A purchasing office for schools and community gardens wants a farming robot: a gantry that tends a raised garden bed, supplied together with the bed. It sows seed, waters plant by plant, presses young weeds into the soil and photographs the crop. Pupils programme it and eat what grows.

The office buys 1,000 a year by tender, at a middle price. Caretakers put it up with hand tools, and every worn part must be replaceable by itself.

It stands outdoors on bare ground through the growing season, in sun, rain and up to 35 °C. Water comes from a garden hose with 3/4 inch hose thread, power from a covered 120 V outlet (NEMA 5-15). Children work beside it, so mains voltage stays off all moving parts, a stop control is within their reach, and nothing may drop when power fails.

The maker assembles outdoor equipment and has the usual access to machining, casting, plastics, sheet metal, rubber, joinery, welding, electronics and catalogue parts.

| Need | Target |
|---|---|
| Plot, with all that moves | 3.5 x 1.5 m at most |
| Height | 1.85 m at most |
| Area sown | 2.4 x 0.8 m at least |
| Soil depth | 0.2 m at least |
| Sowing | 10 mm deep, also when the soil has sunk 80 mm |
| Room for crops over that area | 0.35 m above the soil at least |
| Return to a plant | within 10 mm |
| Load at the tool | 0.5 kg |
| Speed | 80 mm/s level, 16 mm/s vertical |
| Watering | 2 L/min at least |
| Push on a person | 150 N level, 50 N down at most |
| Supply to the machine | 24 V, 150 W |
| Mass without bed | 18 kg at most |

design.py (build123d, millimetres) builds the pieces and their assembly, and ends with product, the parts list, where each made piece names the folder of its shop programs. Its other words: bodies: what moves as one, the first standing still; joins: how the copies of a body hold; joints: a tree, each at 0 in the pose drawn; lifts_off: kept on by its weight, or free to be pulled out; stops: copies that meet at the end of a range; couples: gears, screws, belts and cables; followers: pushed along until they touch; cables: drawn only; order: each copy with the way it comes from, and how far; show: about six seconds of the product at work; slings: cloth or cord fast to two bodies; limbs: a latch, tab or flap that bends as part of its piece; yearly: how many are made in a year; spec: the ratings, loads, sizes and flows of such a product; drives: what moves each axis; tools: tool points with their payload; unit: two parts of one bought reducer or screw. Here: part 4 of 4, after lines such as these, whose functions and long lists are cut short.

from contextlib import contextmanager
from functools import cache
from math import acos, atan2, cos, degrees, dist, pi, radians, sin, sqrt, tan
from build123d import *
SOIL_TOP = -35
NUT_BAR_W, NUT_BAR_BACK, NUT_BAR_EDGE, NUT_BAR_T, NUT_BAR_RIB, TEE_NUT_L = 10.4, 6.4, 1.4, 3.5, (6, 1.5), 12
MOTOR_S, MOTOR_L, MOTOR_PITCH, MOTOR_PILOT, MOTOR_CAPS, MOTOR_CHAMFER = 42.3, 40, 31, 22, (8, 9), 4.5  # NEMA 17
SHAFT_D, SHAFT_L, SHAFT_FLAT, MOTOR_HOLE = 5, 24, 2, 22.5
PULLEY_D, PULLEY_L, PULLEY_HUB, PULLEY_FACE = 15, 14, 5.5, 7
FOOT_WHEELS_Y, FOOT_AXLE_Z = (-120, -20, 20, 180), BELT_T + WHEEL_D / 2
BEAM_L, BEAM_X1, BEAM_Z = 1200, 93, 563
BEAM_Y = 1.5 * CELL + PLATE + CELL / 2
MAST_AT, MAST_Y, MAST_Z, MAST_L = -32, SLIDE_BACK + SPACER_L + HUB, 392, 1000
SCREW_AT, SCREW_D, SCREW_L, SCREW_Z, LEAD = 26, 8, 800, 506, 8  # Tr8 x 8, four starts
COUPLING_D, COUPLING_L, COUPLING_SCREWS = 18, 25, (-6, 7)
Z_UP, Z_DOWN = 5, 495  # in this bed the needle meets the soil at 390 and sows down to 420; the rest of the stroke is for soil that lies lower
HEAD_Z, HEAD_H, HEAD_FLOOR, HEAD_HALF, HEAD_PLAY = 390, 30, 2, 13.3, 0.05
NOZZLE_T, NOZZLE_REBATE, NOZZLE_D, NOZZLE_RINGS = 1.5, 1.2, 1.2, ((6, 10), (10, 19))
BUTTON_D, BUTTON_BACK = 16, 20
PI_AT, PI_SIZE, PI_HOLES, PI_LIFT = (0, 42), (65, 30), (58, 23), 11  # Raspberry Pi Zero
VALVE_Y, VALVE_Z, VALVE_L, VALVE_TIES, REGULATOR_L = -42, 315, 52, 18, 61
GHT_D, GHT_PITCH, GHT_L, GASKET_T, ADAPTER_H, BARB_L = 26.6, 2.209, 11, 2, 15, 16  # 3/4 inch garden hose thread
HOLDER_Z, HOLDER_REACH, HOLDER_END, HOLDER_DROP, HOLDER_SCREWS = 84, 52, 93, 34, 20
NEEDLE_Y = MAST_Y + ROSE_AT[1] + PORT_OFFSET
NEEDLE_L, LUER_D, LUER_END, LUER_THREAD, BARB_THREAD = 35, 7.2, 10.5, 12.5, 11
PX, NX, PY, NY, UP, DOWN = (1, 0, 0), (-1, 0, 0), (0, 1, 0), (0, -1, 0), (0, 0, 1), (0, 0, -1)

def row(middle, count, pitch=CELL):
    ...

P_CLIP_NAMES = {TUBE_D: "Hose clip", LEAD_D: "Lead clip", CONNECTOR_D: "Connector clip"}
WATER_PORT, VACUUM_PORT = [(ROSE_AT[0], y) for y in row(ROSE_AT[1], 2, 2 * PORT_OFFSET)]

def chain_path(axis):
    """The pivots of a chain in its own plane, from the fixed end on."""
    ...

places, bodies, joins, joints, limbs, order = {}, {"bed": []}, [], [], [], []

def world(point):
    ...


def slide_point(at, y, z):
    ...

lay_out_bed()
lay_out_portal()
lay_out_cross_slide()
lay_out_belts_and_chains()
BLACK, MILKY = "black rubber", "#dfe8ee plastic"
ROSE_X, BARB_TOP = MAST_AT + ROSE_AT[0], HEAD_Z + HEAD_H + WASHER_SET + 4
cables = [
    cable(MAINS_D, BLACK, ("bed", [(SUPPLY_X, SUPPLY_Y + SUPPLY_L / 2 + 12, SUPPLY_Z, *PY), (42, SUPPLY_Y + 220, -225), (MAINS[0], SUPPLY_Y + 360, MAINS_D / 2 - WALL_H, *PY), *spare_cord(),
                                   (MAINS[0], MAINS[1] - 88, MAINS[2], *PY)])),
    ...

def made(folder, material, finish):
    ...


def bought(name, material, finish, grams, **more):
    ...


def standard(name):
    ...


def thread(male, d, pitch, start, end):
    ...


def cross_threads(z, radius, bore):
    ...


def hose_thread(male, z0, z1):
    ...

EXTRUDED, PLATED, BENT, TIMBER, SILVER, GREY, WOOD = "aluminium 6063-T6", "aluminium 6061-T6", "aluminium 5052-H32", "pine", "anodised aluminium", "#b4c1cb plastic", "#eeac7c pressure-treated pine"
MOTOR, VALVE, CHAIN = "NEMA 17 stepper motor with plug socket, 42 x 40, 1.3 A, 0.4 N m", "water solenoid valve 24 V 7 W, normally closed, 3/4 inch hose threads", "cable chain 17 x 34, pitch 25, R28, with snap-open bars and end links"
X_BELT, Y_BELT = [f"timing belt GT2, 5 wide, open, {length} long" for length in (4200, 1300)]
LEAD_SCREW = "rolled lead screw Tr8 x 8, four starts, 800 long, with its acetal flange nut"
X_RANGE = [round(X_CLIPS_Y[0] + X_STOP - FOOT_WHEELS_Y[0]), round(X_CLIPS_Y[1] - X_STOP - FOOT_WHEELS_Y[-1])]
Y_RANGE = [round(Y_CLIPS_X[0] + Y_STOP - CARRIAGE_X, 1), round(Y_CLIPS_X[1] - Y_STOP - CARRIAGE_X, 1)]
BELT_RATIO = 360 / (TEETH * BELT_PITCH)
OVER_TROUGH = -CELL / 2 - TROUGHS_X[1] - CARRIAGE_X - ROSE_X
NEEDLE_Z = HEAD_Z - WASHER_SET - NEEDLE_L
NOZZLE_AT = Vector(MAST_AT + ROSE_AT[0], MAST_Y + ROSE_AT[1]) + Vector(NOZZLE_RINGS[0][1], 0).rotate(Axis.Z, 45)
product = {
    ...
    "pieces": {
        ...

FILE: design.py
        "Short spacer": made("short_spacer", PLATED, "aluminium"), "Long spacer": made("long_spacer", PLATED, "aluminium"),
        "Eccentric spacer": made("eccentric_spacer", "stainless steel 303", "stainless steel"),
        "Foot plate": made("foot_plate", PLATED, SILVER), "Foot block": made("foot_block", "acetal (POM)", GREY),
        "Near corner bracket": made("near_corner_bracket", EXTRUDED, SILVER), "Far corner bracket": made("far_corner_bracket", EXTRUDED, SILVER),
        "X belt clip": made("x_belt_clip", EXTRUDED, SILVER), "Y belt clip": made("y_belt_clip", BENT, SILVER),
        "Motor cover": made("motor_cover", "ASA", GREY), "X chain mount": made("x_chain_mount", BENT, SILVER),
        "Valve mount": made("valve_mount", BENT, SILVER), "Trough holder": made("trough_holder", "ASA", GREY), "Seed trough": made("seed_trough", "ASA", GREY),
        "Chain shelf": made("chain_shelf", "ASA", GREY), "Cross-slide plate": made("cross_slide_plate", PLATED, SILVER),
        "Nut block": made("nut_block", "acetal (POM)", "black plastic"), "Y chain mount": made("y_chain_mount", BENT, SILVER),
        "Z chain block": made("z_chain_block", "acetal (POM)", GREY), "Z motor mount": made("z_motor_mount", BENT, SILVER),
        "Z motor cover": made("z_motor_cover", "ASA", GREY), "Z stop": made("z_stop", PLATED, SILVER), "Z chain guide": made("z_chain_guide", "ASA", GREY),
        "Pump plate": made("pump_plate", BENT, SILVER), "Pump cover": made("pump_cover", "ASA", GREY),
        "Head": made("head", "ASA", "#8b96a1 plastic"), "Nozzle plate": made("nozzle_plate", "stainless steel 304", "stainless steel"), "Nozzle gasket": made("nozzle_gasket", "rubber EPDM", BLACK),
        "Box": made("box", "ASA", "white plastic"), "Lid": made("lid", "ASA", "white plastic"), "Latch": made("latch", "ASA", "#4a4c50 plastic"),
        "Cable seal": made("cable_seal", "rubber EPDM", "black rubber"), "Controller": made("controller", "FR4", "green"),
        "Soil": bought("garden soil", "soil", "#6e5040 soil", 890000, prop=True),
        "Motor end caps": bought(MOTOR, "die-cast aluminium", "aluminium", 53, threads=[thread(False, 3, 0.5, (x, y, 0), (x, y, -4.5)) for x in row(0, 2, MOTOR_PITCH) for y in row(0, 2, MOTOR_PITCH)]),
        "Motor stator": bought(MOTOR, "laminated steel", "black paint", 223),
        "Motor shaft": bought(MOTOR, "stainless steel 303", "ground steel", 4),
        "Motor plug": bought("keyed crimp plug JST PH, 6 ways", "PA6", "white plastic", 0.4),
        "Pulley": bought("timing pulley GT2, 20 teeth, 15 x 14, bore 5", "aluminium 6061", "aluminium", 4.5, threads=cross_threads(PULLEY_HUB / 2, PULLEY_D / 2, SHAFT_D / 2)),
        "X belt run": bought(X_BELT, "rubber CR", BLACK, 21, flexible=True), "X belt loop": bought(X_BELT, "rubber CR", BLACK, 8, flexible=True),
        "Y belt run": bought(Y_BELT, "rubber CR", BLACK, 8, flexible=True), "Y belt loop": bought(Y_BELT, "rubber CR", BLACK, 1, flexible=True),
        "Belt sleeve": bought("crimp sleeve for a doubled GT2 belt, 5 wide", "aluminium", "aluminium", 0.2),
        "Leadscrew": bought(LEAD_SCREW, "stainless steel 304", "stainless steel", 255), "Lead nut": bought(LEAD_SCREW, "acetal (POM)", "black plastic", 2),
        "Coupling": bought("shaft coupling 5 to 8, 18 x 25", "aluminium 6061", "aluminium", 14, threads=cross_threads(COUPLING_SCREWS[0], COUPLING_D / 2, SCREW_D / 2) + cross_threads(COUPLING_SCREWS[1], COUPLING_D / 2, SHAFT_D / 2)),
        "Bearing inner ring": standard("BEARING 625"), "Bearing outer ring": standard("BEARING 625"),
        "Shim": bought("precision shim 5 x 8 x 1", "stainless steel 304", "stainless steel", 0.25),
        **{f"{axis} chain": bought(f"{CHAIN}, {len(chain_path(axis)) - 1} links", "PA6", "#24262a plastic", 7 * len(chain_path(axis)), flexible=True) for axis in "XYZ"},
        "Hose adapter": bought("3/4 inch garden hose thread to 1/4 inch barb adapter, with crimp ferrule", "brass", "brass", 40, threads=[hose_thread(False, 0, GHT_L)]),
        "Hose gasket": bought("garden hose washer 3/4 inch", "rubber EPDM", BLACK, 0.8),
        "Inlet screen": bought("garden hose washer 3/4 inch, with a stainless screen of 60 mesh", "rubber EPDM", BLACK, 1.2),
        "Elbow": bought("barbed elbow 90 degrees, for tube of 1/4 inch bore", "acetal (POM)", "white plastic", 2),
        **{name: bought(f"P-clip, nylon, for {d:g} mm", "PA6", "black plastic", 1, flexible=True) for d, name in P_CLIP_NAMES.items()},
        **{name: bought("cable tie 2.5 x 100, nylon, 80 N", "PA6", "black plastic", 0.2, flexible=True) for name in ("Elbow tie", "Strip tie")},
        "Light strip": bought("LED strip 24 V 12 W, 760 long, in a silicone sleeve, IP67, with a moulded-on lead", "silicone", "white plastic", 40),
        "DC connector": bought("inline connector, 2 poles, keyed, 24 V 10 A, IP67", "PA6", "black plastic", 20),
        "Valve body": bought(VALVE, "PP", "white plastic", 35, threads=[hose_thread(True, s * VALVE_L / 2, s * (VALVE_L / 2 + GHT_L)) for s in (-1, 1)]),
        "Valve coil": bought(VALVE, "steel and copper", "brass", 70), "Valve terminals": bought(VALVE, "PVC", "red plastic", 2),
        "Regulator": bought("water pressure regulator 15 psi, 3/4 inch hose threads", "ABS", "black plastic", 45, threads=[hose_thread(False, 0, GHT_L), hose_thread(True, REGULATOR_L, REGULATOR_L + GHT_L)]),
        "Cable tie": bought("cable tie 3.6 x 200, nylon, 180 N", "PA6", "black plastic", 0.6, flexible=True),
        "Head barb": bought("hose barb fitting M5 x 11, hose 6 mm, straight, brass", "brass", "brass", 6, threads=[thread(True, 5, 0.8, (0, 0, 0), (0, 0, -BARB_THREAD))]),
        "Luer adapter": bought("Luer lock adapter, M5 male", "stainless steel 304", "stainless steel", 4, threads=[thread(True, 5, 0.8, (0, 0, 0), (0, 0, -LUER_THREAD)), thread(False, LUER_D, 2.5, (0, 0, 3), (0, 0, LUER_END))]),
        "Needle": bought("blunt Luer lock needle, 16 gauge", "stainless steel 304", "stainless steel", 1, threads=[thread(True, LUER_D, 2.5, (0, 0, 3), (0, 0, LUER_END))]),
        "Camera": bought("USB borescope camera 8 mm, 5 V 1 W, IP67", "aluminium", "black paint", 8),
        "Pump": bought("diaphragm vacuum pump 24 V 10 W", "steel and ABS", "zinc steel", 110),
        "Air filter": bought("inline air filter, 6 mm barb", "PP", "white plastic", 6),
        "Pump tube": bought("silicone tube 4 x 7, 15 long", "silicone", MILKY, 0.5),
        "Fitting seal": bought("sealing washer 5 x 8 x 1", "rubber EPDM", BLACK, 0.04), "Button seal": bought("sealing washer 16 x 18 x 1", "rubber EPDM", BLACK, 0.06),
        "Supply": bought("potted power supply 24 V 150 W, IP67, 110 to 230 V, with overload cut-out", "aluminium", "aluminium", 800),
        "Mains plug": bought("rainproof mains plug NEMA 5-15 with a ground-fault interrupter, 5 mA", "PVC", "black plastic", 110),

        "Grommet": bought("split oval grommet 16 x 8, for a 5 mm panel", "rubber EPDM", BLACK, 0.8),
        "Computer": bought("Raspberry Pi Zero W, 5 V 1 W", "FR4", "#1d7a3c plastic", 11),
        "Stop button": bought("panel push button 16 mm, latching, flush, IP65, 3 A, 1 NC", "stainless steel 304", "stainless steel", 14, threads=[thread(True, BUTTON_D, 1, (0, 0, 0), (0, 0, -16))]),
        "Button nut": bought("panel nut M16 x 1", "brass", "nickel", 3, threads=[thread(False, BUTTON_D, 1, (0, 0, 0), (0, 0, 3))]),
        "Lid seal": bought("closed-cell sponge cord 3, joined to a ring 580 round", "EPDM foam", BLACK, 2),
        "Tee nut": bought("V-slot tee nut M5, with a sprung ball", "stainless steel 304", "stainless steel", 2, threads=[thread(False, 5, 0.8, (0, 0, NUT_BAR_RIB[1]), (0, 0, -NUT_BAR_T))]),
        "Standoff M2.5x11": bought("hexagon standoff M2.5 x 11, female-female", "brass", "brass", 1.5, threads=[thread(False, 2.5, 0.45, (0, 0, 0), (0, 0, PI_LIFT))]),
        **{f"Screw M5x{length}": standard(f"ISO7380 M5x{length}") for length in (8, 10, 12, 16, 22, 30, 40)},
        **{f"Screw M3x{length}": standard(f"ISO7380 M3x{length}") for length in (6, 8, 12)},
        "Screw M2.5x5": standard("ISO7045 M2.5x5"), **{f"Set screw M3x{length}": standard(f"ISO4026 M3x{length}") for length in (5, 6)}, "Locknut M5": standard("ISO7040 M5"), "Nut M3": standard("ISO4032 M3"),
        "Pan screw 2.9x9.5": standard("TAPPING 2.9x9.5"), **{f"Pan screw 4.2x{length}": standard(f"TAPPING 4.2x{length}") for length in (16, 32)},
        "Wood screw 6x90": standard("WOOD 6x90"),
        "Flange nut M5": bought("flange locknut DIN 6926 M5", "stainless steel 304", "stainless steel", 1.8, threads=[thread(False, 5, 0.8, (0, 0, 0), (0, 0, 7.1))]),
        "Pin": bought("headed knurled hinge pin 2 x 26", "stainless steel 303", "stainless steel", 0.7),
    },
    "bodies": bodies,
    "joins": joins,
    "joints": [
        {"name": "X", "type": "slide", "on": "bed", "moves": "gantry", "at": world((0, 0, FOOT_AXLE_Z)), "axis": PY, "range": X_RANGE, "lifts_off": True},  # it only stands on the walls
        {"name": "Y", "type": "slide", "on": "gantry", "moves": "cross-slide", "at": world(slide_point(0, BEAM_Y, BEAM_Z)), "axis": PX, "range": Y_RANGE},
        {"name": "Z", "type": "slide", "on": "cross-slide", "moves": "z axis", "at": world(slide_point(MAST_AT, MAST_Y, BEAM_Z)), "axis": UP, "range": [-Z_DOWN, Z_UP]},
        *joints,
    ],
    "stops": [
        {"joint": "X", "at": X_RANGE[0], "between": ["V-wheel-1", "X belt clip-1"]}, {"joint": "X", "at": X_RANGE[1], "between": ["V-wheel-4", "X belt clip-2"]},
        {"joint": "Y", "at": Y_RANGE[0], "between": ["V-wheel-9", "Y belt clip-1"]}, {"joint": "Y", "at": Y_RANGE[1], "between": ["V-wheel-11", "Y belt clip-2"]},
        {"joint": "Z", "at": -Z_DOWN, "between": ["Z stop-1", "Cross-slide plate-1"]}, {"joint": "Z", "at": Z_UP, "between": ["Z stop-2", "Cross-slide plate-1"]},
    ],
    # Each belt is one open length, drawn as a run that stays with the clips and a loop that travels with the pulley
    "couples": [
        {"follows": "near X rotor", "drive": "X", "ratio": BELT_RATIO, "between": ["Pulley-1", "X belt run-1"], "belt": "X belt loop-1"},
        {"follows": "far X rotor", "drive": "X", "ratio": BELT_RATIO, "between": ["Pulley-2", "X belt run-2"], "belt": "X belt loop-2"},
        {"follows": "Y rotor", "drive": "Y", "ratio": BELT_RATIO, "between": ["Pulley-3", "Y belt run-1"], "belt": "Y belt loop-1"},
        {"follows": "Z rotor", "drive": "Z", "ratio": 360 / LEAD, "between": ["Leadscrew-1", "Lead nut-1"], "starts": 4, "unit": True},
    ],
    "limbs": limbs,  # each latch's arm springs aside as its barb rides over the bead
    "followers": [{"joint": limb["name"], "between": [limb["name"], "Lid-1"], "toward": -1} for limb in limbs],
    "drives": [
        {"joint": "X", "by": ["Motor stator-1", "Motor shaft-1"], "rated": 60, "peak": 120, "speed": 80},  # the sum of this motor and its twin on the far leg
        {"joint": "Y", "by": ["Motor stator-3", "Motor shaft-3"], "rated": 30, "peak": 60, "speed": 80},
        {"joint": "Z", "by": ["Motor stator-4", "Motor shaft-4"], "rated": 90, "peak": 115, "speed": 16},  # lifting; the controller holds the push downward to 25 N
    ],
    "tools": [{"on": "Needle-1", "at": world(slide_point(ROSE_X, NEEDLE_Y, NEEDLE_Z)), "payload_kg": 0.5}],
    "slings": [["X chain-1", "bed", "gantry"], ["Y chain-1", "gantry", "cross-slide"], ["Z chain-1", "cross-slide", "z axis"]],
    "cables": cables,
    "order": order,
    "show": [
        {"move": {"Y": OVER_TROUGH}, "seconds": 1},
        {"move": {"Z": HOLDER_Z - 7 - NEEDLE_Z}, "seconds": 0.8},
        {"move": {"Z": -100}, "seconds": 0.5},
        {"move": {"X": 800, "Y": 100}, "seconds": 1.3},
        {"move": {"Z": SOIL_TOP + 1 - NEEDLE_Z}, "seconds": 0.8},
        {"move": {"Z": -120}, "seconds": 0.6},
        {"move": {"X": 300, "Y": -120}, "seconds": 1},
        {"move": {"X": 0, "Y": 0, "Z": 0}, "seconds": 0.8},
    ],
    "spec": {
        "grams": 15000 + 65000,
        "volts": 24, "watts": 150,
        "flows": [
            {"of": "water", "bar": 1, "in": world(slide_point(ROSE_X, MAST_Y + WATER_PORT[1], BARB_TOP + 13)), "out": world(slide_point(NOZZLE_AT.X, NOZZLE_AT.Y, HEAD_Z + NOZZLE_T / 2)), "bore": 1},
            {"of": "air", "bar": 0.5, "in": world(slide_point(ROSE_X, NEEDLE_Y, NEEDLE_Z + 2)), "out": world(slide_point(ROSE_X, NEEDLE_Y, BARB_TOP + 13)), "bore": 1},
        ],
    },
}
